**Hand-over after the visit: harvester head**

The customer is a specialist maker of forestry attachments who sells through dealers. They need a single-grip harvester head for the crane of a wheeled harvester. It fells a tree, strips it, measures it and cuts it to length. They expect to sell 300 a year. It is a premium product: cost counts, but a day lost in the forest counts more.

What it must do:
- Fell and process stems up to 550 mm at the cut, and work them down to a 60 mm top.
- Carry 800 kg, which is one end of a stem.
- Pull with at least 20 kN from a standstill and feed at 4 m/s or more.
- Take off hardwood branches of 80 mm.
- Tip from upright through at least 110 degrees, so that it can pick stems off the ground.
- Measure a 5 m log to within 2 cm.

Limits:
- 1,200 kg complete with rotator and hanger, because the crane's reach depends on it.
- 1.7 m wide when fully open, to get between standing trees.

What it connects to:
- The crane tip is an eye 60 mm wide for a 45 mm pin.
- The carrier gives oil at 280 bar and 300 l/min, 24 V with 315 W, and a CAN line to the cab.
- Crews carry 0.404 inch saw chain and want to keep it.

It works outdoors all year in mud, snow, bark and resin, and it gets knocked against trees. Edges, chain and seals are changed in the forest with hand tools. Dealers want few different spares on the shelf. If a hose bursts, the head must not tip down. If the cab's stop is pressed, everything must halt and hold.

# The design

**Oil, pull and grip**

The carrier's oil sets the pull. 28 MPa at 300 l/min is 140 kW, which at 5 m/s is 28 kN before losses. An 80 mm hardwood branch needs about 36.5 kN. No gearing gives me that force at that speed, so thick branches must be cut by the moving stem. At speed the rollers still pull 21 kN, so the branch takes (36.5 − 21) kN × 0.08 m = 1.2 kJ from the stem. A 500 kg stem at 5 m/s carries 6.3 kJ.

The next question is how many rollers put this pull into the bark. One 50 mm cylinder at 20 MPa pushes 39 kN and closes both arms with at least 6.2 kNm together. That presses each side roller on with 3.1 kNm / 0.257 m = 12 kN. Two rollers alone would each have to pull 12 kN on 12 kN of pressure, and they would tear the bark. With a driven centre roller behind the stem, each side roller pulls 7.5 kN, a ratio of 0.6. I expect blunt studs to hold that, so I take three rollers.

Each side roller has a 620 cc radial piston motor. The centre roller has a 400 cc motor at each end. In parallel, the roller with the least grip would take all the oil and spin. I therefore put each side motor in series with one centre motor. At a stall the side motors give 1.49 kNm each and the centre pair 1.28 kNm: 2 × 1.49/0.2 + 1.28/0.137 = 24 kN.

The side rollers are 400 mm over their studs. With 500 mm rollers and the same opening, the head would be 1.74 m wide, over the limit. Each tyre is cast in 42CrMo4 with seven rows of 36 studs, 10 mm high, and is hardened with its disc welded in. The roller sits over the motor's nose and the motor's tail lies inside the arm. That makes the arm a closed box with 12 mm walls. Welded from plate it would have long seams round the motor's seat, so it is a cored steel casting, at 600 arms a year.

A link bar couples the arms, so that the stem stays in the middle and one angle reader beside the right arm's hub gives its diameter.

**Two long pins and a plate frame**

The lower knives and the roller arms could each have their own pivots. I hang a knife and an arm on one 45 mm hardened pin per side instead. The pins stand 680 mm apart and run from the bottom plate through the lug plate to the middle plate. This saves two pins and two bores. Gripping loads the arm's upper bush with about 0.69 × 39 + 17/2 = 35 kN, or 20 MPa over the 45 × 39 mm that bear, which greased bronze carries.

The frame is laser-cut S355, 20 and 25 mm thick at the pin plates, and the pin bores in them are cut after welding. At 300 frames a year nothing here justifies press tools. The face plate is 12 mm wear steel of 450 HB, because stems slide along it.

The fixed rear knife is cut from 25 mm of the same steel. Welded in, it could only be reground in place, so five M12 bolts hold it under the bottom plate. Branches press it onto the plate, and its edge shelters the bolts' heads.

The two upper knives are staggered by 144 mm so that they pass each other. Their cylinders lie crosswise behind them, and each one's foot sits on the other knife's pin, so they need no anchors on the frame. Both cylinders bend those pins, which are therefore 42CrMo4 hardened right through. All four moving knives are cast in the same alloy, since a curved, tapering blade with its hub would be a poor weldment. The fixed top knife sits on slots with 20 mm of travel, so its edge can be set to the stem. A branch presses it down onto the top plate, and an upright plate with two braces carries that to the middle plate.

For the dealers' shelves, all eight cylinders share a 50 mm bore, a 30 mm rod, and the same seals, piston and gland. Only two strokes are needed, 132 and 320 mm. The barrel's 6 mm wall sees 28 × (31² + 25²)/(31² − 25²) = 132 MPa. All 14 pivot bushes are one part.

**Length without slip**

Counting roller turns would be simplest, but 1% slip on 5 m is already 5 cm. A free toothed wheel of 160 mm runs on the stem through a window in the face plate. A 16 mm plunger that shares the arms' oil presses it on.

**Saw**

A 550 mm stem's far side lies 780 mm from the sprocket's axis. A 750 mm bar with its chain reaches 833 mm; a 640 mm bar would reach only 723 mm. The motor could swing with the bar, but then its large hoses would flex at every cut. I fix the 32 cc motor and let the bar holder turn round it on a four-point bearing, through 100 degrees. The full 300 l/min would drive the motor at 9,400 rpm, above its 8,000 rpm limit. A flow regulator set to 210 l/min holds it near 6,500 rpm and the chain near 40 m/s. Left alone, the saw would run down after a stop. A brake valve therefore shuts the motor's outlet as soon as its supply fails. It sits in the motor's own ported block, since the cover has no room for another plate under the saw's valve. At 250 bar it brakes with 32 cc × 25 MPa / 2π = 127 Nm. Chain, sprocket and rotor hold an estimated 2 kJ at 680 rad/s, so they stop in about 2 × 2,000 / (127 × 680) = 0.05 s once the valve has shut. A 12 mm plunger keeps the chain tight with 680 N at 60 bar.

**Hanging and tipping**

A forked frame carries the body on two pins. Its neck leans 45 degrees and brings the rotator 125 mm forward, toward the head's centre of mass. Upright, a 550 mm stem's 7.8 kN acts about 530 mm in front of the pins, which is 4.1 kNm, and the head's own weight adds an estimated 1.7 kNm. Two cylinders push 55 kN each on a 77 mm lever, giving 8.5 kNm. At the far end the lever is 69 mm. There the stem's weight turns the head back with about 1.4 kNm, and the cylinders pull against it with 2 × 35 × 0.069 = 4.8 kNm. The bought rotator is rated at 100 kN and 2.9 kNm.

A counterbalance valve holds the tilt, and a burst valve sits on each tilt cylinder.

**Valves, hoses and current**

With valves on the carrier, seven pairs of work hoses would have to run along the crane. I put seven proportional valves on one ductile iron block under the rear cover. Only pressure, return, leak oil and one cable then come down to the body, wrapped in a spiral guard. Hoses inside the frame wear woven sleeves, and the tilt's hoses leave beside the tilt axis so that they keep their length.

One 30 W coil on each of seven valves, four 18 W reducing valves, a 30 W chain oil pump and 12 W of sensors make 324 W. Saw and feed never run together, nor do the tilt valve and its 18 W float valve, which leaves 294 W.

**Building and servicing it**

After the welded frame come the rear knife, the centre roller, the measuring arm, the saw holder with its motor, the link and the inner cylinders. Then the lower knives and arms go in, and the main pins drop through both. Bar, chain, guards and rollers follow, then the upper knives and the top knife, the valves and cover, and last the tilt frame and rotator. The cover hooks onto four pegs, and its hose slot is open, so it comes off with the hoses in place. A bolt in each leg locks the head upright for service.

**Against the brief**

- 550 mm stems: met; the bar has at least 44 mm to spare.
- 60 mm top: met by rollers and upper knives, which close to under 60 mm. Missed by the lower knives, which stop at 110 mm; thinner wood is left to the upper knives. The lower blades must be redrawn flatter to close on 60 mm; whether they then still hold a 550 mm stem is to be tested.
- 800 kg: met on tilt torque; frame and knives to be tested.
- Pull: the motors give 24 kN; whether the bark holds it is to be tested. Feed speed: met; 150 l/min turn each 620 cc side motor at 242 rpm, which is 5 m/s against 4 m/s.
- 80 mm branches: missed from rest, since 24 kN is too little; the knives' strength with a moving stem is to be tested. From a standstill the driver must back up and run at them. Will the customer accept that? Half as much pull again would tear the bark.
- Tipping: met, 125 degrees where 110 are asked.
- Length within 2 cm: to be tested.
- Mass: missed. I estimate 1,310 kg, still to be weighed. Box arms, three driven rollers and valves on the head are what I paid for with it. At least 110 kg must come off, and as much again as the changes below add, by recalculating the frame in thinner, stronger steel. Welds in stronger steel tire just as soon, so whether the frame can spare that much is still to be shown.
- Width: met, about 1.55 m over the open guards; the limit is 1.7 m.
- Crane eye, chain and CAN: met; the hanger has a 64 mm gap for the 60 mm eye and a 45 mm pin, bar and sprocket are 0.404 inch, and the supply cable carries the CAN pair. Oil: met, the feed is sized for the full 300 l/min at 280 bar. Power: met, 294 W of 315 W.
- Burst hose: missed, and the drop is to be tested. The tilt's burst valves shut only at 40 l/min, a rod speed of 0.34 m/s, so the head drops some way first. Each tilt cylinder must carry its own double counterbalance valve in place of the one on the block, with a pilot line for floating. Where these valves fit between cylinder and leg, and what feeds the pilot line, is still to be worked out. A burst knife hose would still release both knives of that pair. The other pair and the arms keep the stem: the side rollers alone should hold 2 × 12 kN × 0.6 = 14 kN against its 7.8 kN, which is to be tested.
- Cab stop: halting is met by calculation. Without current the valves centre, and the brake valve stops the saw in about 0.05 s once it has shut. Holding isn't shown: only the valves' spools shut in the oil of knives and arms, and spools leak, so the grip can fade. That leakage must be worked out, and piloted check valves added under these valves if the stem could slip. The stopping time and slow sinking are to be tested.
- Few spares: met for cylinder seals, pivot bushes, side rollers, upper knives and guards. Only a guard's top end has to clear the knife, but both ends are cut back alike, so that one guard fits either side; that bares a little more of the roller below. Missed for lower knives and arms, which differ left and right; may these stay paired?
- Field service: met for chain, top knife and rear knife, which two M12, four M20 and five M12 bolts hold. Not yet for an upper knife: it comes off with its pin, which also carries the other knife's cylinder and needs a puller's thread in its top end. A lower knife comes off only with its main pin, which also frees the roller arm; that is the price of the shared pins. The head's tool kit must therefore hold a 45 mm split collar, which isn't drawn yet. With the upper knives closed, the pin is drawn up by 385 mm and the collar is clamped round it on the middle plate. That frees the knife, and 22 mm of the pin stay in the lug plate to carry the arm. The left knife must also be lifted over the saw box's rim; whether it has room under the arm is to be checked. Seals are to be tested, since pistons and glands sit in thread locker.
- Mud, frost and knocks: to be tested.
- Cost: not costed.

The model that follows doesn't have the flatter lower blades, the lighter frame, the tilt cylinders' own valves or the upper pins' threads yet. It must not be released without them.

design.py (build123d, millimetres) builds the pieces and their assembly, and ends with product, the parts list, where each made piece names the folder of its shop programs. Its other words: bodies: what moves as one, the first standing still; joins: how the copies of a body hold; joints: a tree, each at 0 in the pose drawn; stops: copies that meet at the end of a range; loops: pins that close a linkage; couples: gears, screws, belts and cables; cables: drawn only; order: each copy with the way it comes from, and how far; show: about six seconds of the product at work; stands: false if it is held, hung or bolted down; mounted: what a wall, door or bench holds; bends: pressed aside as the other moves; part_of: the larger machine; yearly: how many are made in a year; spec: the ratings, loads, sizes and flows of such a product; drives: what moves each axis; tools: tool points with their payload. Part 1 of 6:

FILE: design.py
"""Single-grip harvester head with three feed rollers, hanging from its crane and tipped forward."""
import math
from functools import cache

from build123d import *


# The body's coordinates are those of the upright head: x across, y from the stem face to the back, z up the stem from the skid.
LENGTH, HEIGHT = 1500, 1680
TILT, TILT_RANGE = 78, 125  # from upright
TILT_Y, TILT_Z = 235, 665
HANG = 869  # tilt axis over the lowest point

# Frame
FACE_T, FACE_FLAT, FACE_ANGLE, FACE_RADIUS = 12, 82, 9, 24
BOTTOM_Z, BOTTOM_T = 235, 20
LUG_Z, MIDDLE_Z, DECK_T = 600, 1015, 25
TOP_Z, TOP_T = 1345, 20
BOTTOM_TOP, LUG_TOP, MIDDLE_TOP, TOP_TOP = BOTTOM_Z + BOTTOM_T, LUG_Z + DECK_T, MIDDLE_Z + DECK_T, TOP_Z + TOP_T
ROLLER_WALL_X, ROLLER_WALL_T = 110, 20
SIDE_WALL_X, WALL_T = 128, 12
WINDOW_TOP, LINK_WINDOW_X, BULKHEAD_Y, BRACE_X = 852, -89, 156, 222
BACK_Y, BACK_HALF = 330, 150
LUG_T, LUG_R = 15, 55
GAP = 0.2  # a side, where one welded piece sits in or round another
CHEVRONS, CHEVRON_FOOT, CHEVRON_PITCH, CHEVRON_ANGLE = 3, 864, 47, 49
CHEVRON_HALF, SMALL_CHEVRON_HALF, CHEVRON_D, CHEVRON_R = 68, 36, 8, 16
PAD_X, PAD_ANGLE, PAD_T, PAD_TOP, PAD_NOTCH, PAD_KNEE, PAD_END = 178, 21, 10, 776, (36, 708), 96, 138
PARTITION_Z, PARTITION_T, PARTITION_ANGLE = 552, 8, 9
REAR_KNIFE_R, REAR_KNIFE_Y, REAR_KNIFE_W, REAR_KNIFE_T, REAR_KNIFE_ANGLE = 400, -16, 45, 25, 60  # bolted under the bottom plate
REAR_KNIFE_BEVEL, REAR_KNIFE_PROUD, REAR_KNIFE_BOLT_R = 12, 2, 428  # it stands proud of the plate's edge, and takes the rubbing
EDGE_ANGLE, EDGE_LAND = 40, 0.5

# Pivots: hardened pins in flanged bronze bushes; a keeper on one plate holds each pin endwise and against turning
PIVOT, UPPER_PIVOT = (340, -32), (170, 36)
PIN_D, PIN_PLAY, PIN_THREAD, PIN_TAP = 45, 0.08, 20, 42
BUSH_D, BUSH_L, BUSH_FLANGE, BUSH_RIM, PRESS = 53, 45, 70, 4, 0.09
END_PLAY, LEAD_IN, BUSH_GROOVE, BUSH_CLOSES = 1, 0.5, (-11, -7), 0.07  # a bore closes so much when its bush is pressed in
GREASE_Z = sum(BUSH_GROOVE) / 2
HUB_END = BUSH_RIM + END_PLAY
CAP_D, CAP_T, PIN_PROUD = 58, 8, 3  # a pin stands proud of its far plate by what the weldment may stray
KEEPER, KEEPER_HOLES, KEEPER_BITE, PIN_TAIL = (30, 100, 8), 70, 7, 17  # axle keeper DIN 15058
MAIN_KEEPER, UPPER_KEEPER, TILT_KEEPER = 90, 0, 30  # the side of its pin that each lies on
KEEPER_PLAY, NOTCH_R = 0.4, 0.5  # endwise in its notch, whose corners are round in a pin that is quenched
CAP_SHIM_D = 55  # shims are picked to fill the room under a main pin's cap, so that the pin ties the bottom plate's ear to the middle plate
HUB_R, TUBE_BORE = 40, 48

# Cylinders: one bore, two strokes
BORE, BARREL_D, ROD_D = 50, 62, 30
SHORT_STROKE, LONG_STROKE = 132, 320
SPIGOT, PISTON_L, GLAND_L, GLAND_RIM = 3, 26, 34, 6
GLAND_THREAD, STUD_THREAD, FINE = 54, 20, 1.5
PORT_BASE, PORT_ROD, PORT_D = 13, 30, 6  # from the barrel's ends
BLOCK_W, BLOCK_H, BLOCK_NECK, BLOCK_BORE = 76, 70, 31, 50
END_CAP_L, BARREL_BEVEL, ROD_BEVEL = 18, 5, 8  # weld grooves; the barrel is welded through its whole wall, onto the spigot
EYE_T, EYE_R, EYE_BORE, EYE_NECK, FOOT_NECK, LONG_NECK = 32, 28, 34, 25, 33, 78
EYE_PIN, FORK, EYE_PIN_HEAD, CLEVIS_PLAY = 30, 36, 6, 0.06
ANCHOR_PLAY = 0.2  # of a pin in two lugs that are bored first, and welded on a setting pin
PULLER = (10, 12)  # thread in an eye pin's head, and its depth
FORK_OUT = FORK / 2 + LUG_T
ELBOW_AXIS, ELBOW_REACH = 16, 36

# Knives
UPPER_SHIM, UPPER_STAGGER = 5, 72
UPPER_Z = (MIDDLE_TOP + TOP_Z - UPPER_SHIM) / 2
UPPER_LEVER, UPPER_LEVER_ANGLE, UPPER_CLOSE = 78, 23, 113
UPPER_SLOT_ANGLE, UPPER_SLOT_FLOOR, UPPER_SLOT_HALF, UPPER_WAIST = 203, 18, 102, 58
UPPER_HUB = (MIDDLE_TOP + HUB_END - UPPER_Z + UPPER_STAGGER, 2 * UPPER_STAGGER - BLOCK_H / 2 - HUB_END)
UPPER_LINE = ((20, -82), -5, [(40,), (186, 88), (510, 26)])  # start, heading, straights and (radius, angle)
UPPER_ROWS = [(0, 64, 36), (0.15, 64, 46), (0.6, 64, 45), (0.75, 50, 38), (0.9, 27, 25), (1, 10, 13)]  # place, half height, thickness
LOWER_LINE, LEFT_LEAD = ((-22, -63), -61, [(215,), (215, 62), (90,)]), 2.5  # the left blade is set further in
LEFT_RIB_Z, RIGHT_RIB_Z, RIB_GAP, COLLAR_R = 446, 339, 24, 54
LEFT_ROWS = [(0, 100, 92, 58), (0.055, 72, 72, 58), (0.11, 61, 61, 58), (0.16, 58, 58, 58), (0.5, 58, 58, 58), (0.75, 40, 40, 46), (0.88, 21, 21, 28), (0.97, 4, 4, 7)]  # place, height over and under the rib, rib's width
RIGHT_ROWS = [  # place, height over and under the two ribs' middle, width of the upper and the lower rib, half the height over both
    (0, 84, 68, 76, 104, 25), (0.055, 60, 68, 78, 112, 25), (0.11, 50, 68, 78, 116, 25), (0.165, 47, 68, 77, 114, 25), (0.33, 47, 68, 69, 90, 25), (0.5, 47, 68, 58, 74, 25),
    (0.61, 42, 57, 62, 66, 25), (0.72, 37, 45, 86, 80, 24), (0.83, 29, 31, 48, 50, 21), (0.94, 14, 14, 20, 20, 10), (1, 4, 4, 7, 7, 3)]
RIGHT_RIB_HOLES = [(171, -404), (167, -424), (112, -462), (86, -496)]
LOWER_HUB = (BOTTOM_TOP + HUB_END, LUG_Z - HUB_END)
LEVER, LOWER_LEVER_ANGLE, LOWER_CYLINDER_Z, LOWER_ANCHOR = 85, 92, 300, (169, 290)
LOWER_OPEN, LEFT_CLOSE, RIGHT_CLOSE = 1, 90, 93  # both stop at a stem of 110
DRAFT, CAST_LAND, STOCK = 1.2, 3, 3  # the tapered tips keep the land that they are cast with
UPPER_GROUND, LOWER_GROUND, WHEEL_CUT = (0.02, 0.7), (0.18, 0.64), 8  # the ground part of a blade, and the width of one pass
TOP_KNIFE_HALF, TOP_KNIFE_SAG, TOP_KNIFE_END, TOP_KNIFE_FOOT = 216, 100, 74, 22
SCOOP_R, SCOOP_DEPTH, SCOOP_LEAN = 180, 13, 18
TOP_KNIFE_BOLTS, TOP_KNIFE_TRAVEL = [(x, y) for x in (-70, 70) for y in (72, 140)], 20

# Roller arms: x outward from the pivot, -y along the roller's axis
TOE, TOE_OPEN, TOE_SHUT = 4, -13.5, 75
ARM_Z = (LUG_TOP + HUB_END, MIDDLE_Z - HUB_END)
ROLLER_X, ROLLER_Z = 135, 820
ARM_HALF, ARM_END_X, ARM_BACK, ARM_WALL = 169, 240, 32, 12  # outside the box
SHOULDER_ROWS = [(0, 6, -55, 22, 76), (60, 8, -55, 22, 76), (110, 34, -51, 26, 76), (150, 66, -44, 30, 74), (165, 52, -28, 30, 60), (174, 30, -16, 28, 38)]  # z; front corner's x, y, r; outer corner's x
MOTOR_PLATE_Y, MOTOR_PLATE_T = -60, 20
MOTOR_FACE = MOTOR_PLATE_Y - MOTOR_PLATE_T
MOTOR_PILOT, MOTOR_FLANGE, MOTOR_FLANGE_T, MOTOR_CIRCLE = 184, 296, 18, 266
MOTOR_ANGLES = [way * a for way in (1, -1) for a in (20, 60, 82.5, 105, 160)]
MOTOR_NOSE, MOTOR_OUTPUT, MOTOR_TAIL = 160, 183, 120  # from the motor's face
ROLLER_D, TYRE_D, TYRE_BORE, TYRE_BACK_BORE, TYRE_W, ROLLER_FRONT = 400, 380, 296, 350, 133, -324
TREAD_STUDS, TREAD_ROWS, TREAD_PITCH, STUD_FOOT, STUD_TOP = 36, 7, 18.5, (25, 16), (16, 7)  # a stud's length and width
DISC_T, DISC_PILOT, DISC_BOLTS, DISC_CIRCLE, DISC_WINDOWS = 12, 100, 10, 152, 12
LINK_Z, LINK_LEVER, LINK_ANGLE, LINK_LOBE, LINK_SEAT, LINK_WAIST = 953, 110, -80, 42, 56, 34.5  # the left arm's fork
LINK_SLOPE, LINK_W, LINK_OFFSET = 50, 32, 19  # the bar lies beside its pin, and so clears the hub
GRIP_Z, GRIP_LEVER, GRIP_ANGLES = 885, 112, (114, 126)  # left and right; the right pin also takes the link
GUARD_R, GUARD_T, GUARD_FLAT, GUARD_RADIUS, GUARD_ANGLE, GUARD_END, GUARD_Y = 224, 10, 40, 140, 42, 78, (-70, -318)
GUARD_CIRCLE, GUARD_ANGLES = 356, (-48, -17, 17, 48)
SENSOR_RING_Z, READER_AT, READER_SCREWS = 631, (340, 25), (-16, 16)

# Centre roller
CENTRE_Y, CENTRE_Z, CENTRE_W = 107, 410, 192  # its spikes stand 8 and 14 proud of the rear knife
CENTRE_SEAT, CENTRE_SINK, CENTRE_FLOAT = 152, 1, 1  # the motors' seats are faced after welding; end float a side
DRUM_D, DRUM_BORE, BAND_D, BAND_T = 216, 196, 248, 20
DRUM_TUBE, CENTRE_DISC_X = (220, 190), 38
CENTRE_DS, CENTRE_ROOT, CENTRE_SPIKES, CENTRE_T, CENTRE_PITCH, CENTRE_FIRST = (262, 274), 240, 32, 10, 16, 16
CENTRE_HUB_D, CENTRE_HUB_L, SPLINES, CENTRE_SHAFT, SPLINE_D, SPLINE_W = 70, 120, 8, 36, 42, 7  # ISO 14 spline 8 x 36 x 42
CENTRE_PILOT, CENTRE_BOLTS, CENTRE_FLANGE_T, CENTRE_PORT_X = 100, 57, 18, 150

# Measuring wheel
GAUGE_PIVOT, WHEEL_AT, GAUGE_SWING = (62, 808), (38, 652), 20  # the wheel sinks behind the face plate before its strut is solid
WHEEL_D, WHEEL_ROOT, WHEEL_TEETH, WHEEL_T, WHEEL_CIRCLE = 160, 142, 28, 15, 64
BAR_HALF, BAR_SECTION, GAUGE_PIN, GAUGE_BUSH = 82, (-27, 23, -32, 38), 20, 23
THROAT_X, THROAT_R, GAUGE_FOOT, GAUGE_HOLE_AT, GAUGE_HOLE = -44, 26, (-33, -142), (-59, -32), 20
BAR_SCREWS, WEAR_PLATE, WEAR_T, WEAR_THREAD = [(x, z) for x in (-22, 0, 22) for z in (-23, 1)], (-32, -32, 32, 10), 5, (6, 8.5)
GAUGE_WALL_Y, STRUT_WALL_Y, GAUGE_BOLT_X, GAUGE_BLOCK = 100, 190, 109, (39, 60, 44)
WHEEL_HUB_D, WHEEL_HUB_X, WHEEL_BEARINGS, ENCODER_CIRCLE = 84, (-108, -26), (-90, -48), 66
STRUT_TOP, STRUT_FOOT, STRUT_PIN, STRUT_LUG_T, STRUT_FORK = (50, 746), (158, 655), 12, 10, 29
CLEVIS_W, CLEVIS_SLOT, CLEVIS_R = STRUT_FORK + 2 * STRUT_LUG_T, 22, 15
STRUT_X, STRUT_EYE_T, STRUT_EYE_R, STRUT_NECK = BAR_HALF - CLEVIS_W / 2, 20, 20, 22
STRUT_D, STRUT_BORE, STRUT_TUBE, STRUT_FLOOR, STRUT_PORT, STRUT_SEAL_Z, STRUT_END = 28, 16, 95, 22, 30, 83, 90  # a plunger cylinder

# Saw: x along the bar at home, from the sprocket's axis
SAW_AXIS, SAW_HOME, SAW_SWING = (-500, -226), 57, 100
SAW_R, SAW_WALL_T, SAW_RIM_Z, SAW_KNEE, SAW_KNEE_ANGLE, SAW_END, SAW_MOUTH = 130, 10, 320, 430, 11, 850, -105
SAW_OUT = SAW_R + SAW_WALL_T
SKID_T = 10
CHEEK_AT, CHEEK_ANGLE, CHEEK_L = (-205.6, -20), 233, 253
HINGE_ANGLE, FENDER_T, FENDER_HEAD, FENDER_FOOT = 256, 22, 40, -147
SKID_R, SKID_RIM_ANGLE, SKID_RIM_HEIGHTS = 150, 112, [(0, 76), (3, 76), (14, 42), (70, 42), (112, 8)]  # degrees from the wall, height
SAW_FLANGE_Z, SAW_FLANGE_D, SAW_CIRCLE, SAW_PILOT, SAW_MOTOR_CIRCLE, SAW_MOTOR_FIRST = 215, 240, 216, 80, 160, 60
SLEW = (100, 140, 20)  # four-point bearing: bore, outside, width
SNAP_RING = (97, 2.5, 3.4)  # SW 100: groove, thickness, width
SLEW_Z, HOLDER_Z, HOLDER_D, HOLDER_CIRCLE, HOLDER_FIRST = 175, 150, 180, 161, 36
SAW_CRANK, SAW_CRANK_ANGLE, SAW_ANCHOR, SAW_CYLINDER_Z = 78, 137, (350, 81), 129
CATCHER_AT, CATCHER_ANGLE, CATCHER_D = 86, 197, 20
BAR_Z, BAR_T, BAR_TAIL, BAR_L, SPROCKET_R, NOSE_R, CHAIN_H = 75, 6, 75, 750, 58.5, 38, 8  # 0.404 in chain, 18 teeth
NOSE_X = BAR_TAIL + BAR_L - NOSE_R
BAR_BLOCK, BAR_BOLTS, GUIDE_D, GUIDE_BORE, BAR_PLAY = (75, 176, 26), (92, 122), 18, 12.5, 0.2  # the holder stays clear of a stem of 640
TENSION_BORE, TENSION_Y, TENSION_Z, TENSION_FLOOR, TENSION_SEAL_Z, TENSION_L = 12, -16, 12, 103, 14, 54  # the chain's tensioner
DOG_X, DOG_D, DOG_L, DOG_TRAVEL = 158, 6, 20, 9  # its pin in the bar, and the travel each way
SAW_SHAFT, SAW_KEY, END_WASHER_T, HOME_SENSOR_AT = 25, (8, 15.8), 5, (168, 0)

# Tilt frame: from the tilt axis, z up
TILT_X, TILT_CRANK, TILT_CRANK_ANGLE, TILT_ANCHOR = 320, 160, -64, (110, 662)
TILT_BOSS_X, TILT_BOSS_L, TILT_BOSS_D = TILT_X + FORK_OUT + HUB_END, 45, 84
LEG_X, LEG_T, TILT_FRONT, TILT_BACK, TILT_SKIN = 378, 20, -15, 185, 8
ARCH_Z, FLANGE_Z, FLANGE_HALF = 745, HEIGHT - TILT_Z, 160
ROTATOR_Y, NECK_LEAN, NECK_RADIUS = -125, 45, 16  # the frame's neck brings the rotator over the head's centre of mass
ROTATOR_CIRCLE, ROTATOR_PILOT, ROTATOR_FLANGE_T = 190, 100, 36
SWING_Z, CRANE_Z, HANGER_PIN = 500, 890, 45  # over the rotator's flange
HANGER_LEGS, HANGER_ARCH, HANGER_BLOCK, HANGER_LEAVES = (72, 95), 168, 206, (17, 31)  # x from and to; heights over the swing pin
HANGER_R, EAR_R, BRAKE_D = 52, 62, 180
TILT_SENSOR_AT, TILT_SENSOR_GAP = (220, 769), 3  # faces the leg over the last degrees before upright
LOCK_AT, LOCK_PARKED, LOCK_D = (30, 130), (20, 640), 24  # for service, a bolt in each leg locks the head upright
BUFFER_AT, BUFFER_D, BUFFER_H = (296, 1085), 50, 50  # on the bulkhead; upright, the tilt frame squeezes them by 6
BEAM_AT, BEAM_D, TILT_SPACER_D = (162, 677), 80, 62

# Valves, controller and cover
MANIFOLD_Z, MANIFOLD = 570, (170, 100, 530)
MANIFOLD_Y = BACK_Y + WALL_T
SMALL_PORT, LARGE_PORT, MAIN_PORT = (14, 1.5, 13), (27, 2, 20.5), (33, 2, 20.5)  # ISO 6149-1: thread, pitch, depth
PORT_FORMS, PORT_CONE, SPOT = {14: (15.8, 2.4, 21), 27: (29.4, 3.1, 34), 33: (35.4, 3.1, 43)}, 15, 1  # the O-ring's cone: mouth, depth; spot face
STUDS = {14: (6, 19), 27: (18, 32), 33: (23, 41)}  # of the fittings: bore, collar
GALLERIES, GALLERY_DEPTH = {"P": (4, 30, MAIN_PORT), "T": (-42, 30, MAIN_PORT), "L": (46, 22, LARGE_PORT)}, 72  # pressure, tank, leak oil: x, bore, port
SMALL_DEPTH, LARGE_DEPTH = 22, 36  # of the side ports under the valves' face
SANDWICH, LARGE_SANDWICH = (90, 40, 46), (150, 60, 92)  # plate valves: two under each NG6 valve, one under each NG16 valve
SMALL_STATIONS, LARGE_STATIONS, SMALL_X = [50 + 60 * k for k in range(5)], (372, 469), -20
LOWER_KNIVES, SAW_FEED, TILTING, ARMS, TOP_KNIVES, SAW_RUN, FEED = range(7)  # the valves, from below
MANIFOLD_BOLTS, MANIFOLD_SINK = [(x, z) for x in (-72, 72) for z in (18, 260)], 13
NG6_MIDDLE, NG16_MIDDLE = (20.25, 15.1), (50.8, 34.95)


def valve_face(middle, *points):
    """From the tables of ISO 4401 to (x, z) about a valve's middle."""
    return [(x - middle[0], y - middle[1]) for x, y in points]


*NG6_BOLTS, NG6_PIN = valve_face(NG6_MIDDLE, (0, 0), (40.5, -0.75), (40.5, 31.75), (0, 31), (33, 31.75))  # ISO 4401-03-02
NG6_PORTS = dict(zip("PTAB", valve_face(NG6_MIDDLE, (21.5, 25.9), (21.5, 5.1), (12.7, 15.5), (30.2, 15.5))))
NG16_BOLTS = valve_face(NG16_MIDDLE, (0, 0), (101.6, 0), (101.6, 69.9), (0, 69.9))  # ISO 4401-07-07
NG16_SCREWS, NG16_PINS = valve_face(NG16_MIDDLE, (34.1, -1.6), (50, 71.5)), valve_face(NG16_MIDDLE, (76.6, 0), (18.3, 69.9))
NG16_PORTS = dict(zip("PTABXY", valve_face(NG16_MIDDLE, (50, 14.3), (18.3, 14.3), (34.1, 55.6), (65.9, 55.6), (76.6, 15.9), (88.1, 57.2))))
HOSE, FEED_HOSE, SUPPLY_HOSE, SLEEVED_HOSE, OIL_LINE, LOOM, LEAD = 12, 24, 36, 38, 6, 8, 5  # outside; DN6, DN16 and DN25
CLAMP_Y, CLAMP_HALF, CLAMP_W, CLAMP_BOLTS = 520, 28, 20, (-74, 90)  # holds the crane's hoses and cable
CLAMPED = [(GALLERIES["P"][0], SUPPLY_HOSE), (GALLERIES["T"][0], SUPPLY_HOSE), (GALLERIES["L"][0], FEED_HOSE), (72, LOOM)]
TANK, TANK_Z, TANK_T = (250, 110, 190), 300, 4
FILLER_AT, PUMP_AT, PUMP_BOLTS = (85, 455), (60, 325), 28  # on the tank's lid, seen from behind
NECK_D, NECK_L, FILLER_HOLE = 38, 183, 64
BOX, BOX_Y, BOX_WALL, BOX_FLOOR, LID_T = (200, 124, 42), 254, 10, 5, 3
BOX_EARS = [(x, y) for x in (-110, 110) for y in (-55, 55)]
LID_SCREWS = [(x, way * y) for x, y in ((-93, 55), (0, 57), (93, 55)) for way in (-1, 1)]
BOARD, BOARD_Z, BOARD_HOLES = (170, 96, 1.6), 11, [(x, y) for x in (-80, 0, 80) for y in (-43, 43)]
SOCKETS, SOCKET_Z = (-36, -12, 12, 36), 28  # in each end wall
HEADERS, HEADER_Y, HEADER_H = (-58, -35, -16, 14, 58), 26, 11  # left coils, plate valves, sensors, supply, right coils
COVER_HALF, COVER_T, COVER_RADIUS, COVER_SCREW_Y = 244, 2, 20, 306
PEG_Y, PEG_D, PEG_DEPTH, PEG_HOLE, PEG_BITE, COVER_LIFT = 280, 10, 17, 30, 0.1, 8  # the cover hooks onto four grooved pins, whose crests bite
HANDLE_AT, HANDLE_L, HANDLE_H, HANDLE_D, HANDLE_R = (180, 840), 150, 56, 12, 20
COVER_LINE = [(500, 272), (660, 400), (660, 1140), (214, TOP_TOP), (180, TOP_TOP)]  # inside, (y, z)
COVER_TOP_SCREWS = [(x, 190) for x in (-226, -200, 200, 226)]
INLET_AT, INLET_D, DRAIN_Z = (16, 530), 120, 740

# Spiral guard of the crane's hoses: from the tilt axis, z up
WRAP_FOOT, WRAP_LEAN, WRAP_D, WRAP_T, WRAP_PITCH, WRAP_TURNS = (487, 227, 759), (8, 9, 0), 102, 4, 78, 19
WRAP_BITE = 0.4  # the guard is so much narrower than the bundle that it is wound on
BUNDLE_D = WRAP_D - 2 * WRAP_T + WRAP_BITE
WRAP_W = WRAP_PITCH - 7
TIE_W, TIE_T = 7.6, 1.6
MAIN_LINE, SIDE_LINE = (47, 32, 33, 42), (31, 19, 47, 30)  # outside, bore, how far from the bundle's middle it ends, and its thread to ISO 8434-1
BRACKET_Z, BRACKET_T, FERRULE_L, LINE_STUD, JUMPER_L = -145, 20, 56, 38, 64

X, Y, Z = Vector(1, 0, 0), Vector(0, 1, 0), Vector(0, 0, 1)
UP = (Align.CENTER, Align.CENTER, Align.MIN)
DOWN = (Align.CENTER, Align.CENTER, Align.MAX)
PITCH = {3: 0.5, 4: 0.7, 5: 0.8, 6: 1, 8: 1.25, 10: 1.5, 12: 1.75, 16: 2, 20: 2.5, 24: 3}
EYE = "eye"


# ---------------------------------------------------------------- drawing aids

def polar(r, angle, about=(0, 0)):
    return about[0] + r * math.cos(math.radians(angle)), about[1] + r * math.sin(math.radians(angle))


def ring_of(d, count, first=0, about=(0, 0)):
    return [polar(d / 2, first + 360 * k / count, about) for k in range(count)]


def flipped(point):
    return (-point[0], *point[1:])


def symmetric(*half):
    """An outline from its right half."""
    return [*half, *(flipped(p) for p in reversed(half) if p[0])]


def outline(*corners):
    """A closed outline: (x, y) is a sharp corner, (x, y, r) a rounded one, (x, y, r, EYE) a circle that it wraps."""
    if sum(a[0] * b[1] - a[1] * b[0] for a, b in zip(corners, corners[1:] + corners[:1])) < -1e-6:
        corners = corners[::-1]

    def tangents(circles):
        for (a, ra), (b, rb) in zip(circles, circles[1:] + circles[:1]):
            angle = math.atan2((b - a).Y, (b - a).X) - math.asin((rb - ra) / (b - a).length)
            left = Vector(-math.sin(angle), math.cos(angle))
            yield a - left * ra, b - left * rb

    circles = [(Vector(c[0], c[1]), c[2] if len(c) == 4 else 0) for c in corners]
    ways = [(end - start).normalized() for start, end in tangents(circles)]
    for k, corner in enumerate(corners):
        if len(corner) == 3:
            u, v = -ways[k - 1], ways[k]
            inward = (u + v).normalized() * (corner[2] / math.sin(math.radians(u.get_angle(v)) / 2))
            circles[k] = (circles[k][0] + inward, math.copysign(corner[2], v.cross(u).Z))
    runs, edges = list(tangents(circles)), []
    for (start, end), (following, _) in zip(runs, runs[1:] + runs[:1]):
        edges.append(Edge.make_line(start, end))
        if (following - end).length > 1e-6:
            edges.append(Edge.make_tangent_arc(end, (end - start).normalized(), following))
    return Face(Wire(edges))


def oblong(x0, y0, x1, y1, r=None):
    return outline(*[(*p, r) if r else p for p in ((x0, y0), (x1, y0), (x1, y1), (x0, y1))])


def slot(a, b, width):
    return outline((*a, width / 2, EYE), (*b, width / 2, EYE))


def disc(d, centre=(0, 0)):
    return Face(Wire.make_circle(d / 2, Plane((*centre, 0))))


def toothed(d, root, count, flat):
    """A ring of pointed teeth, each with a flat of that many degrees."""
    step = 360 / count
    corners = ((root, -0.42 * step), (d, -flat / 2), (d, flat / 2), (root, 0.42 * step))
    return outline(*[polar(size / 2, k * step + angle) for k in range(count) for size, angle in corners])


def section(*corners):
    """Half the section of a turned piece from (diameter, z), and (diameter, z, chamfer)."""
    points, flat = [Vector(c[0] / 2, c[1]) for c in corners], []
    for k, corner in enumerate(corners):
        ways = [(points[j % len(points)] - points[k]).normalized() * corner[2] for j in (k - 1, k + 1)] if len(corner) > 2 else [Vector()]
        flat += [((points[k] + way).X, (points[k] + way).Y) for way in ways]
    return Plane.XZ * outline(*flat)


def at(point, way=Z, x_dir=None):
    return Location(Plane(point, x_dir=x_dir, z_dir=way) if x_dir else Plane(point, z_dir=way))


def radial(r, angle, z=0):
    """A place on a hub that looks outward."""
    return at((*polar(r, angle), z), (*polar(1, angle), 0))


def holes(d, *places):
    with Locations(*places):
        Hole(d / 2)


def bored(d, t, *points):
    """Holes H7 through a plate of thickness t, with a lead-in."""
    with Locations(*[(*p, t) for p in points]):
        CounterSinkHole(d / 2, d / 2 + LEAD_IN, counter_sink_angle=90)


def drilled(d, depth, *places):
    """Holes into the faces that these places look out of."""
    with Locations(*places):
        Cylinder(d / 2, depth, align=DOWN, mode=Mode.SUBTRACT)


def tapped(d, depth, *places, pitch=None):
    """Blind threads; the core hole goes two pitches on."""
    pitch = pitch or PITCH[d]
    drilled(d, depth, *places)
    drilled(d - pitch, depth + 2 * pitch, *places)


def post(d, length, place, mode=Mode.ADD):
    with Locations(place):
        Cylinder(d / 2, length, align=UP, mode=mode)


def hexagon(flats, length, place):
    extrude(place * outline(*ring_of(flats / math.cos(math.pi / 6), 6)), length)


def union(d, length, place):
    """A hose's swivel nut and ferrule, along the place's z."""
    hexagon(1.25 * d, 0.45 * length, place)
    post(d, length, place)


def neutral(radius, t):
    return 0.38 if radius <= t else 0.43 if radius <= 3 * t else 0.5


def allowance(angle, radius, t):
    return math.radians(abs(angle)) * (radius + neutral(radius, t) * t)


def folded(flat, t, bends):
    """A flat sheet bent at (x, angle, inside radius); the lines run along y, and the sheet stays flat at x = 0."""
    def strip(a, b):
        common = flat & oblong(min(a, b), -5000, max(a, b), 5000) if abs(a - b) > 1e-6 else None
        return common.faces() if common else []

    def cross(x, y0, y1):
        return Wire.make_polygon([(x, y0, 0), (x, y1, 0), (x, y1, t), (x, y0, t)])

    solids = []
    for way in (1, -1):
        place, start = Location(), 0
        for x, angle, radius in sorted((b for b in bends if b[0] * way > 0), key=lambda b: abs(b[0])):
            width = way * allowance(angle, radius, t)
            first = x - width / 2
            hinge = Axis((first, 0, t + radius if angle > 0 else -radius), (0, -way * math.copysign(1, angle), 0))
            solids += [place * Solid.extrude(face, Z * t) for face in strip(start, first)]
            for face in strip(first, first + width):
                box = face.bounding_box()
                if abs(face.area - box.size.X * box.size.Y) < 0.01:
                    solids.append(place * Solid.revolve(Face(cross(first, box.min.Y, box.max.Y)), abs(angle), hinge))
                else:
                    lines = [Edge.make_line((first + width * k / 6, -5000), (first + width * k / 6, 5000)) for k in range(7)]
                    spans = [Compound(flat.intersect(line)).bounding_box() for line in lines]
                    solids.append(place * Solid.make_loft([cross(first, s.min.Y, s.max.Y).rotate(hinge, abs(angle) * k / 6) for k, s in enumerate(spans)]))
            turn = Pos(hinge.position) * Rot(0, -way * angle, 0) * Pos(-hinge.position)
            place, start = place * turn * Pos(-width, 0, 0), first + width
        solids += [place * Solid.extrude(face, Z * t) for face in strip(start, way * 5000)]
    return solids[0].fuse(*solids[1:]) if len(solids) > 1 else solids[0]


def face_back(x):
    """The point at x on the back of the face plate."""
    knee = FACE_FLAT - allowance(FACE_ANGLE, FACE_RADIUS, FACE_T) / 2 + (FACE_RADIUS + FACE_T) * math.tan(math.radians(FACE_ANGLE / 2))
    return x, FACE_T + GAP - max(abs(x) - knee, 0) * math.tan(math.radians(FACE_ANGLE))


KEEPER_OUT = PIN_D / 2 - KEEPER_BITE + KEEPER[0] / 2


def keeper_screws(pin=(0, 0), angle=0):
    return [polar(way * KEEPER_HOLES / 2, angle + 90, polar(KEEPER_OUT, angle, pin)) for way in (-1, 1)]


def paired(points):
    return [*map(flipped, points), *points]


def saw(x, y, *more):
    """A point of the saw box in the body's coordinates."""
    return (*polar(y, SAW_HOME + 90, polar(x, SAW_HOME, SAW_AXIS)), *more)


# ---------------------------------------------------------------- main frame, welded from plate

FACE_BENDS = [(way * FACE_FLAT, FACE_ANGLE, FACE_RADIUS) for way in (1, -1)]
WING, WING_LOW = 280, 266  # where the face plate ends at the middle plate and at the lug plate
SAW_TIP = SAW_OUT - (SAW_END + SAW_WALL_T - SAW_KNEE) * math.tan(math.radians(SAW_KNEE_ANGLE))


def flat_face_plate():
    window = symmetric((106, BOTTOM_TOP), (106, 580), (126, 598), (126, WINDOW_TOP, 12))
    right = [(200, BOTTOM_TOP), (200, 284, 8), (158, 296, 12), (158, 418), (186, 440, 12), (186, 540, 12), (WING_LOW, 546, 8),
             (WING_LOW, LUG_TOP), (188, 645, 25), (184, 800, 30), (208, 852, 20), (208, 976, 20), (WING - 10, 980), (WING - 10, 1008), (WING, MIDDLE_Z), (WING, MIDDLE_TOP),
             (28, MIDDLE_TOP, 18), (28, 1272, 15), (78, 1330), (78, TOP_Z)]
    left = [(-48, TOP_Z), (-28, 1325, 15), (-28, 1148, 15), (-88, 1122), (-104, 1122), (-128, 1078, 15), (-WING, 1045), (-WING, 1008),
            (-200, 1002), (LINK_WINDOW_X, 998, 35), (LINK_WINDOW_X, 916, 40), (-186, 895, 25), (-186, 645, 25), (-WING_LOW, LUG_TOP), (-WING_LOW, 546, 8),
            (-156, 552, 22), (-156, 432, 10), (-186, 382), (-207, 378), (-207, BOTTOM_TOP)]
    with BuildSketch() as flat:
        add(outline(*window[::-1], *right, *left))
        with Locations((165, 478), (-160, 376), (200, 1000)):
            Circle(6, mode=Mode.SUBTRACT)
    return flat.sketch


def make_face_plate():
    with BuildPart() as plate:
        add(folded(flat_face_plate(), FACE_T, FACE_BENDS))
    return plate.part


SAW_SCREWS = ring_of(SAW_CIRCLE, 8, SAW_HOME + 22.5, SAW_AXIS)
SAW_MOTOR_SCREWS = ring_of(SAW_MOTOR_CIRCLE, 4, SAW_HOME + SAW_MOTOR_FIRST, SAW_AXIS)
LOWER_EYE = polar(LEVER, LOWER_LEVER_ANGLE, PIVOT)
SAW_HOSE_HOLE = saw(520, 20)
REAR_KNIFE_RISE = (REAR_KNIFE_BEVEL - EDGE_LAND) * math.tan(math.radians(EDGE_ANGLE))  # from its edge up to its bolts' heads


def rear_knife_bolts(middle, about=(0, 0)):
    return [polar(REAR_KNIFE_BOLT_R, middle + angle, about) for angle in (-24, -12, 0, 12, 24)]


REAR_KNIFE_BOLTS = rear_knife_bolts(90, (0, REAR_KNIFE_Y - REAR_KNIFE_R))


def make_bottom_plate():
    with BuildPart() as plate:
        extrude(outline((-232, -68), (232, -68), (*PIVOT, LUG_R, EYE), (345, 165, 60), (225, 350, 20), (60, 350, 30),
                        saw(SAW_END + SAW_WALL_T, SAW_MOUTH, 10), saw(SAW_END + SAW_WALL_T, SAW_TIP), saw(SAW_KNEE, SAW_OUT, 100),
                        (*SAW_AXIS, SAW_OUT, EYE), (-352, -226)), BOTTOM_T)
        holes(2 * (REAR_KNIFE_R + REAR_KNIFE_PROUD), (0, REAR_KNIFE_Y - REAR_KNIFE_R))
        tapped(12, 15, *[at((*p, 0), -Z) for p in REAR_KNIFE_BOLTS])
        for x in (182, 240):  # drain slots
            extrude(slot((x - 8, 66), (x + 8, 66), 26), BOTTOM_T, mode=Mode.SUBTRACT)
        extrude(oblong(-80, 150, 80, 290, 30), BOTTOM_T, mode=Mode.SUBTRACT)  # lets bark out
        bored(PIN_D, BOTTOM_T, PIVOT, flipped(PIVOT))
        holes(12, *paired(keeper_screws(PIVOT, MAIN_KEEPER)))
        holes(SAW_PILOT + 2, SAW_AXIS)
        holes(11, *SAW_SCREWS)
        holes(12, *SAW_MOTOR_SCREWS)
        holes(18, saw(*HOME_SENSOR_AT))
        holes(50, LOWER_ANCHOR, flipped(LOWER_ANCHOR), LOWER_EYE, flipped(LOWER_EYE), saw(*SAW_ANCHOR))  # to reach the pins
        holes(70, SAW_HOSE_HOLE)
    return plate.part


CHEEK_Y = 200  # the tilt cheeks are slotted over the lug plate this far
DECK_HALF = COVER_HALF - GAP


def cover_screw_places(z, y=COVER_SCREW_Y):
    return [at((way * DECK_HALF, y, z + DECK_T / 2), X * way) for way in (-1, 1)]


def make_lug_plate():
    inner, outer = TILT_X - FORK_OUT - GAP, TILT_X + FORK_OUT + 4
    with BuildPart() as plate:
        extrude(outline(*symmetric((SIDE_WALL_X - 2, STRUT_WALL_Y - 6, 20), face_back(SIDE_WALL_X - 2), face_back(WING_LOW), (WING_LOW + 1, -36),
                                   (*PIVOT, LUG_R, EYE), (outer, 120, 60), (outer, CHEEK_Y), (inner, CHEEK_Y), (inner, 255, 10),
                                   (DECK_HALF, 255), (DECK_HALF, BACK_Y, 10))), DECK_T)
        bored(PIN_D, DECK_T, PIVOT, flipped(PIVOT))
        for way in (-1, 1):  # hose ways
            extrude(oblong(way * 165, 80, way * 270, 160, 25), DECK_T, mode=Mode.SUBTRACT)
            extrude(oblong(way * 155, 205, way * 220, 305, 25), DECK_T, mode=Mode.SUBTRACT)
        extrude(oblong(-90, 235, 90, 300, 25), DECK_T, mode=Mode.SUBTRACT)
        holes(5, *[(READER_AT[0] + x, READER_AT[1]) for x in READER_SCREWS])
        tapped(10, 24, *cover_screw_places(0))
        drilled(PEG_D, PEG_HOLE, *cover_screw_places(0, PEG_Y))
    return plate.part


GRIP_EYES = [polar(GRIP_LEVER, angle - TOE, PIVOT) for angle in GRIP_ANGLES]
LINK_ENDS = (flipped(polar(LINK_LEVER, LINK_ANGLE - TOE, PIVOT)), GRIP_EYES[1])


def make_middle_plate():
    with BuildPart() as plate:
        extrude(outline(*symmetric(face_back(FACE_FLAT + 0.6), face_back(WING), (WING + 1, -42), (*PIVOT, LUG_R, EYE), (372, 110, 30),
                                   (345, 186, 15), (DECK_HALF, 200, 15), (DECK_HALF, BACK_Y, 10))), DECK_T)
        bored(PIN_D, DECK_T, PIVOT, flipped(PIVOT), UPPER_PIVOT, flipped(UPPER_PIVOT))
        holes(44, LINK_ENDS[1])  # to reach the link's pin
        extrude(oblong(-95, 60, 95, 135, 25), DECK_T, mode=Mode.SUBTRACT)
        for way in (-1, 1):
            extrude(oblong(way * 155, 200, way * 218, 300, 25), DECK_T, mode=Mode.SUBTRACT)
        holes(6, *[(x, BOX_Y + y) for x, y in BOX_EARS])
        tapped(10, 24, *cover_screw_places(0))
        drilled(PEG_D, PEG_HOLE, *cover_screw_places(0, PEG_Y))
    return plate.part


def make_top_plate():
    with BuildPart() as plate:
        extrude(outline(*symmetric((40, -6, 120), (140, -36, 100), (212, -84, 10), (238, 10, 30), (238, 206, 10))), TOP_T)
        holes(8, *COVER_TOP_SCREWS)
        bored(PIN_D, TOP_T, UPPER_PIVOT, flipped(UPPER_PIVOT))
        holes(12, *paired(keeper_screws(UPPER_PIVOT, UPPER_KEEPER)))
        holes(20, *TOP_KNIFE_BOLTS)
    return plate.part


def centre_bolts(y=0, z=0):
    return [(y + a * CENTRE_BOLTS, z + b * CENTRE_BOLTS) for a in (-1, 1) for b in (-1, 1)]


JIG_HOLES = [(y, z) for y in (70, 200) for z in (285, 565)]  # hold a wall while it is faced


def roller_wall(hand):
    half = CENTRE_SEAT / 2
    with BuildPart() as wall:
        extrude(oblong(face_back(ROLLER_WALL_X)[1], BOTTOM_TOP, BACK_Y, LUG_Z), ROLLER_WALL_T)
        extrude(oblong(225, 390, 295, 555, 25), ROLLER_WALL_T, mode=Mode.SUBTRACT)
        extrude(Pos(CENTRE_Y, CENTRE_Z, ROLLER_WALL_T) * oblong(-half, -half, half, half, 12), -CENTRE_SINK, mode=Mode.SUBTRACT)
        bored(CENTRE_PILOT, ROLLER_WALL_T - CENTRE_SINK, (CENTRE_Y, CENTRE_Z))
        holes(12, *centre_bolts(CENTRE_Y, CENTRE_Z))
        holes(6.8, *JIG_HOLES)
        if hand < 0:
            mirror(about=Plane.XZ, mode=Mode.REPLACE)
    return wall.part


def make_left_roller_wall():
    return roller_wall(-1)


def make_right_roller_wall():
    return roller_wall(1)


def make_side_wall():
    """Notched for the link and the grip cylinder."""
    front = face_back(SIDE_WALL_X)[1]
    with BuildPart() as wall:
        extrude(outline((front, LUG_TOP), (BACK_Y, LUG_TOP), (BACK_Y, MIDDLE_Z), (215, MIDDLE_Z), (215, 815, 40), (118, 815, 10),
                        (118, 846), (front, 846)), WALL_T)
        extrude(oblong(215, 690, 305, 790, 30), WALL_T, mode=Mode.SUBTRACT)
    return wall.part


def make_bulkhead():
    """Ties the top plate to the middle plate; its ears take lashing hooks."""
    with BuildPart() as plate:
        extrude(outline(*symmetric((352, MIDDLE_TOP), (352, 1056), (322, 1090, 40), (298, 1208, 20), (333, 1242, 15), (328, 1314, 20),
                                   (280, 1338, 15), (236, 1334), (230, TOP_Z))), WALL_T)
        extrude(oblong(-165, 1085, 165, 1310, 35), WALL_T, mode=Mode.SUBTRACT)
        for way in (-1, 1):
            extrude(slot((way * 291, 1252), (way * 291, 1294), 24), WALL_T, mode=Mode.SUBTRACT)
        holes(10, BUFFER_AT, flipped(BUFFER_AT))
    return plate.part


def make_top_brace():
    """Behind the bulkhead; takes the knives' blows from the top plate down to the middle plate"""
    front = BULKHEAD_Y + WALL_T
    with BuildPart() as brace:
        extrude(outline((front, MIDDLE_TOP), (BACK_Y - 8, MIDDLE_TOP), (BACK_Y - 8, MIDDLE_TOP + 50, 40), (front + 36, TOP_Z), (front, TOP_Z)), WALL_T)
    return brace.part


def make_back_wall():
    with BuildPart() as wall:
        extrude(oblong(-BACK_HALF, BOTTOM_TOP, BACK_HALF, MIDDLE_TOP + 10), WALL_T)
        extrude(oblong(-85, 650, 85, 800, 30), WALL_T, mode=Mode.SUBTRACT)
        extrude(oblong(-85, 880, 85, 985, 30), WALL_T, mode=Mode.SUBTRACT)
        holes(12, (0, DRAIN_Z), *[(x, MANIFOLD_Z + z) for x, z in MANIFOLD_BOLTS])
    return wall.part


PARTITION_BENDS = [(way * 30, PARTITION_ANGLE, 24) for way in (1, -1)]


def flat_partition():
    return oblong(-110.3, 12.3, 110.3, 70)


def make_partition():
    with BuildPart() as plate:
        add(folded(flat_partition(), PARTITION_T, PARTITION_BENDS))
    return plate.part


def chevron(half):
    with BuildPart() as bead:
        with BuildLine():
            FilletPolyline((-half, 0), (0, half * math.tan(math.radians(CHEVRON_ANGLE))), (half, 0), radius=CHEVRON_R)
        with BuildSketch(at((-half, 0, 0), polar(1, CHEVRON_ANGLE), Z)):
            Circle(CHEVRON_D / 2)
        sweep()
    return bead.part


def make_chevron():
    return chevron(CHEVRON_HALF)


def make_small_chevron():
    return chevron(SMALL_CHEVRON_HALF)


PAD_BENDS = [(PAD_KNEE, 62, 24)]


def flat_pad(hand):
    x, z = PAD_NOTCH
    corners = [(0, z), (x, z, 6), (x, LUG_TOP), (PAD_END, LUG_TOP), (PAD_END, PAD_TOP - 12, 16), (PAD_KNEE - 20, PAD_TOP - 12), (0, PAD_TOP)]
    return outline(*[(x, hand * z, *r) for x, z, *r in corners])


def pad(hand):
    """Stands on the lug plate, and is formed round the roller arm that closes into it."""
    with BuildPart() as shield:
        add(folded(flat_pad(hand), PAD_T, PAD_BENDS))
    return shield.part


def make_left_pad():
    return pad(-1)


def make_right_pad():
    return pad(1)


def make_gauge_wall():
    half = SIDE_WALL_X - GAP
    with BuildPart() as wall:
        extrude(oblong(-half, 780, half, 846), LUG_T)
        holes(12, (GAUGE_BOLT_X, GAUGE_PIVOT[1]), (-GAUGE_BOLT_X, GAUGE_PIVOT[1]))
    return wall.part


def make_gauge_stop():
    with BuildPart() as pad:
        extrude(oblong(-30, 822, 30, 840, 3), LUG_T)
    return pad.part


def make_strut_wall():
    half = SIDE_WALL_X - GAP
    with BuildPart() as wall:
        extrude(oblong(-half, LUG_TOP, half, 705), LUG_T)
    return wall.part


def clevis_lug(reach, half, r, pin, t):
    """A lug on a wall that lies at x = -reach."""
    with BuildPart() as lug:
        extrude(outline((-reach, -half), (0, 0, r, EYE), (-reach, half)), t)
        bored(pin, t, (0, 0))
    return lug.part


def make_knife_anchor():
    return clevis_lug(LOWER_ANCHOR[0] - ROLLER_WALL_X - ROLLER_WALL_T, 33, EYE_R, EYE_PIN, LUG_T)


def make_saw_anchor():
    return clevis_lug(SAW_R - SAW_ANCHOR[1], 32, EYE_R, EYE_PIN, LUG_T)


def make_tilt_anchor():
    """Reaches from the tilt frame's front plate to its back plate"""
    y, reach = TILT_ANCHOR[0], ARCH_Z - TILT_ANCHOR[1]
    with BuildPart() as lug:
        extrude(outline((-reach, TILT_FRONT - y + GAP), (0, 0, EYE_R + 2, EYE), (-reach, TILT_BACK - y - GAP)), LUG_T)
        bored(EYE_PIN, LUG_T, (0, 0))
    return lug.part


def make_strut_anchor():
    return clevis_lug(STRUT_WALL_Y - STRUT_FOOT[0], 18, 14, STRUT_PIN, STRUT_LUG_T)


TILT_EYE = polar(TILT_CRANK, TILT_CRANK_ANGLE, (TILT_Y, TILT_Z))


def make_tilt_cheek():
    lock = (TILT_Y + LOCK_AT[0], TILT_Z + LOCK_AT[1])
    with BuildPart() as cheek:
        extrude(outline((140, 575, 14, EYE), (*TILT_EYE, EYE_R + 2, EYE), (*lock, 25, EYE), (*TILT_SENSOR_AT, 24, EYE), (*BEAM_AT, BEAM_D / 2 + 15, EYE)), LUG_T)
        extrude(oblong(100, LUG_Z - GAP, CHEEK_Y + GAP, LUG_TOP + GAP), LUG_T, mode=Mode.SUBTRACT)
        bored(PIN_D, LUG_T, (TILT_Y, TILT_Z))
        holes(12, *keeper_screws((TILT_Y, TILT_Z), TILT_KEEPER))
        holes(LOCK_D + 1, lock)
        bored(EYE_PIN, LUG_T, TILT_EYE)
        holes(18, TILT_SENSOR_AT)
        holes(BEAM_D + 2 * GAP, BEAM_AT)
    return cheek.part


BEAM_X = SIDE_WALL_X + WALL_T


def make_tilt_beam():
    """Takes the tilt's torque from a pair of cheeks to the side wall"""
    return washer(BEAM_D, TUBE_BORE, TILT_X + FORK_OUT - BEAM_X)


def make_tilt_spacer():
    """Between a pair of cheeks, so that both carry the overhung pin"""
    return washer(TILT_SPACER_D, PIN_D + 2, FORK)


def rolled_strip(angle, radius, t, y0, y1, lead=0):
    """The flat and the bend of a strip that is rolled from x = 0 on, after a straight lead."""
    width = allowance(angle, radius, t)
    return oblong(-lead, y0, width, y1), [(width / 2, angle, radius)]


def make_rear_knife():
    """Cut from plate about the z axis, with its edge toward the saw; behind that it is milled back for the bolts' heads."""
    inner, outer = 2 * REAR_KNIFE_R, 2 * (REAR_KNIFE_R + REAR_KNIFE_W)
    with BuildPart() as knife:
        revolve(section((inner, 0), (inner + 2 * EDGE_LAND, 0), (inner + 2 * REAR_KNIFE_BEVEL, REAR_KNIFE_RISE), (outer, REAR_KNIFE_RISE),
                        (outer, REAR_KNIFE_T), (inner, REAR_KNIFE_T, REAR_KNIFE_PROUD)), Axis.Z, REAR_KNIFE_ANGLE)
        holes(13, *rear_knife_bolts(REAR_KNIFE_ANGLE / 2))
    return knife.part


# ---------------------------------------------------------------- saw box

SAW_WALL_ROLL = HINGE_ANGLE - SAW_HOME - 90
SAW_WALL_BENDS = [(allowance(SAW_WALL_ROLL, SAW_R, SAW_WALL_T) / 2, -SAW_WALL_ROLL, SAW_R), (-SAW_KNEE + 2, -SAW_KNEE_ANGLE, 90)]

def flat_saw_wall():
    """Windows let the chips out."""
    with BuildSketch() as flat:
        add(oblong(-SAW_END - 17, SKID_T, 2 * SAW_WALL_BENDS[0][0], BOTTOM_Z))
        for x in (-90, -215, -520, -640, -760):
            add(oblong(x - 42, 45, x + 42, 195, 18), mode=Mode.SUBTRACT)
    return flat.sketch


def make_saw_wall():
    with BuildPart() as wall:
        add(folded(flat_saw_wall(), SAW_WALL_T, SAW_WALL_BENDS))
    return wall.part


SAW_DRUM = rolled_strip(-215, SAW_R, SAW_WALL_T, BOTTOM_TOP, SAW_RIM_Z, lead=200)


def make_saw_drum():
    with BuildPart() as drum:
        add(folded(SAW_DRUM[0], SAW_WALL_T, SAW_DRUM[1]))
    return drum.part


def skid_rim_flat():
    top = [(allowance(angle, SKID_R - SAW_WALL_T, SAW_WALL_T), SKID_T + h) for angle, h in SKID_RIM_HEIGHTS]
    return outline((0, SKID_T), *top, (top[-1][0], SKID_T)), [(top[-1][0] / 2, -SKID_RIM_ANGLE, SKID_R - SAW_WALL_T)]


def make_skid_rim():
    """Flush with the skid's edge: it rises to the wall, and runs out toward the mouth."""
    def cross(angle, h):
        return (Plane.ZY * oblong(0, SKID_T, SAW_WALL_T, SKID_T + h)).rotate(Axis((0, 0, SAW_WALL_T - SKID_R), Y), angle)

    with BuildPart() as rim:
        for (a0, h0), (a1, h1) in zip(SKID_RIM_HEIGHTS, SKID_RIM_HEIGHTS[1:]):
            loft([cross(a0 + (a1 - a0) * k / 8, h0 + (h1 - h0) * k / 8) for k in range(9)])
    return rim.part


def make_saw_end():
    with BuildPart() as wall:
        extrude(oblong(SAW_MOUTH + 10, SKID_T, SAW_TIP - SAW_WALL_T - 0.2, BOTTOM_Z), SAW_WALL_T)
        extrude(oblong(-65, 105, 22, 200, 18), SAW_WALL_T, mode=Mode.SUBTRACT)
    return wall.part


def make_skid():
    with BuildPart() as skid:
        extrude(outline((0, 0, SKID_R, EYE), (112, SAW_MOUTH), (SAW_END + 18, SAW_MOUTH, 20), (SAW_END + 18, SAW_TIP + 6, 10), (SAW_KNEE, SAW_OUT + 8, 100)), SKID_T)
    return skid.part


def make_saw_cheek():
    """Leads the stem past the saw box."""
    with BuildPart() as cheek:
        extrude(outline((0, BOTTOM_TOP), (CHEEK_L, BOTTOM_TOP), (CHEEK_L, 332, 8), (60, 352, 60), (0, 378)), WALL_T)
        for x in (62, 185):
            extrude(slot((x - 9, 290), (x + 9, 290), 16), WALL_T, mode=Mode.SUBTRACT)
    return cheek.part


def make_lid_lug():
    with BuildPart() as lug:
        extrude(outline((-30, 0), (30, 0), (0, 16, 20, EYE)), SAW_WALL_T)
        holes(13, (0, 17))
    return lug.part


def make_fender():
    """About the saw's axis: a pierced rib with a nose and a horn, on a square-headed post that runs down the wall's end."""
    def post_plan(z, reach, inset):
        return Pos(SAW_OUT - 8, 5, z) * Rot(0, 0, 16) * oblong(inset - 4, inset - 17, reach, 17 - inset, 5)

    with BuildPart() as fender:
        extrude(outline((70, -104), (94, -122, 12), (160, -102, 50), (206, -24, 60), (240, 42, 14), (216, 60, 10), (186, 40, 8), (174, 78, 9), (148, 68, 9), (152, 42, 8), (120, 40)),
                FENDER_T / 2, both=True, taper=DRAFT)
        fillet(fender.edges().group_by(Axis.Z)[0] + fender.edges().group_by(Axis.Z)[-1], 6)
        for window in (slot((132, -86), (160, -60), 22), slot((174, -26), (184, -10), 18)):
            for way in (-1, 1):
                extrude(Pos(0, 0, way * FENDER_T) * window, -way * FENDER_T, taper=2 * DRAFT, mode=Mode.SUBTRACT)
        loft([post_plan(FENDER_FOOT, 24, 7), post_plan(0, 88, 0), post_plan(FENDER_HEAD, 38, 2)], ruled=True)
        revolve(section((0, FENDER_FOOT), (2 * (SAW_OUT + GAP - FENDER_FOOT * SLOPE), FENDER_FOOT), (2 * (SAW_OUT + GAP), 0),
                        (2 * (SAW_OUT + GAP + FENDER_HEAD * SLOPE), FENDER_HEAD), (0, FENDER_HEAD)), Axis.Z, mode=Mode.SUBTRACT)
    return fender.part


# ---------------------------------------------------------------- pins and bushes

MAIN_PIN_L, UPPER_PIN_L = MIDDLE_TOP - BOTTOM_Z + PIN_PROUD, TOP_TOP - MIDDLE_Z + PIN_PROUD
TILT_PIN_X = TILT_X - FORK_OUT
TILT_PIN_L = TILT_BOSS_X + TILT_BOSS_L + END_PLAY - TILT_PIN_X


def kept_pin(length, capped=True, corner=0):
    """Enters its first plate at z = 0; the keeper's notch lies under that, toward x."""
    d = PIN_D - PIN_PLAY
    with BuildPart() as pin:
        revolve(section((0, -PIN_TAIL), (d, -PIN_TAIL, 2), (d, length, 2), (0, length)), Axis.Z)
        extrude(Plane.XZ * oblong(PIN_D / 2 - KEEPER_BITE - 0.1 - corner, -KEEPER[2] - KEEPER_PLAY, PIN_D, 0, corner), PIN_D, both=True, mode=Mode.SUBTRACT)
        if capped:
            tapped(PIN_THREAD, PIN_TAP, at((0, 0, length)))
    return pin.part


def make_main_pin():
    return kept_pin(MAIN_PIN_L)


def make_upper_pin():
    return kept_pin(UPPER_PIN_L, capped=False, corner=NOTCH_R)


def make_tilt_pin():
    return kept_pin(TILT_PIN_L)


def make_pin_keeper():
    """About its pin's axis"""
    wide, long, t = KEEPER
    with BuildPart() as keeper:
        extrude(oblong(KEEPER_OUT - wide / 2, -long / 2, KEEPER_OUT + wide / 2, long / 2, 3), t)
        holes(13, *keeper_screws())
    return keeper.part


def make_pin_cap():
    with BuildPart() as cap:
        Cylinder(CAP_D / 2, CAP_T, align=UP)
        holes(PIN_THREAD + 2, (0, 0))
    return cap.part
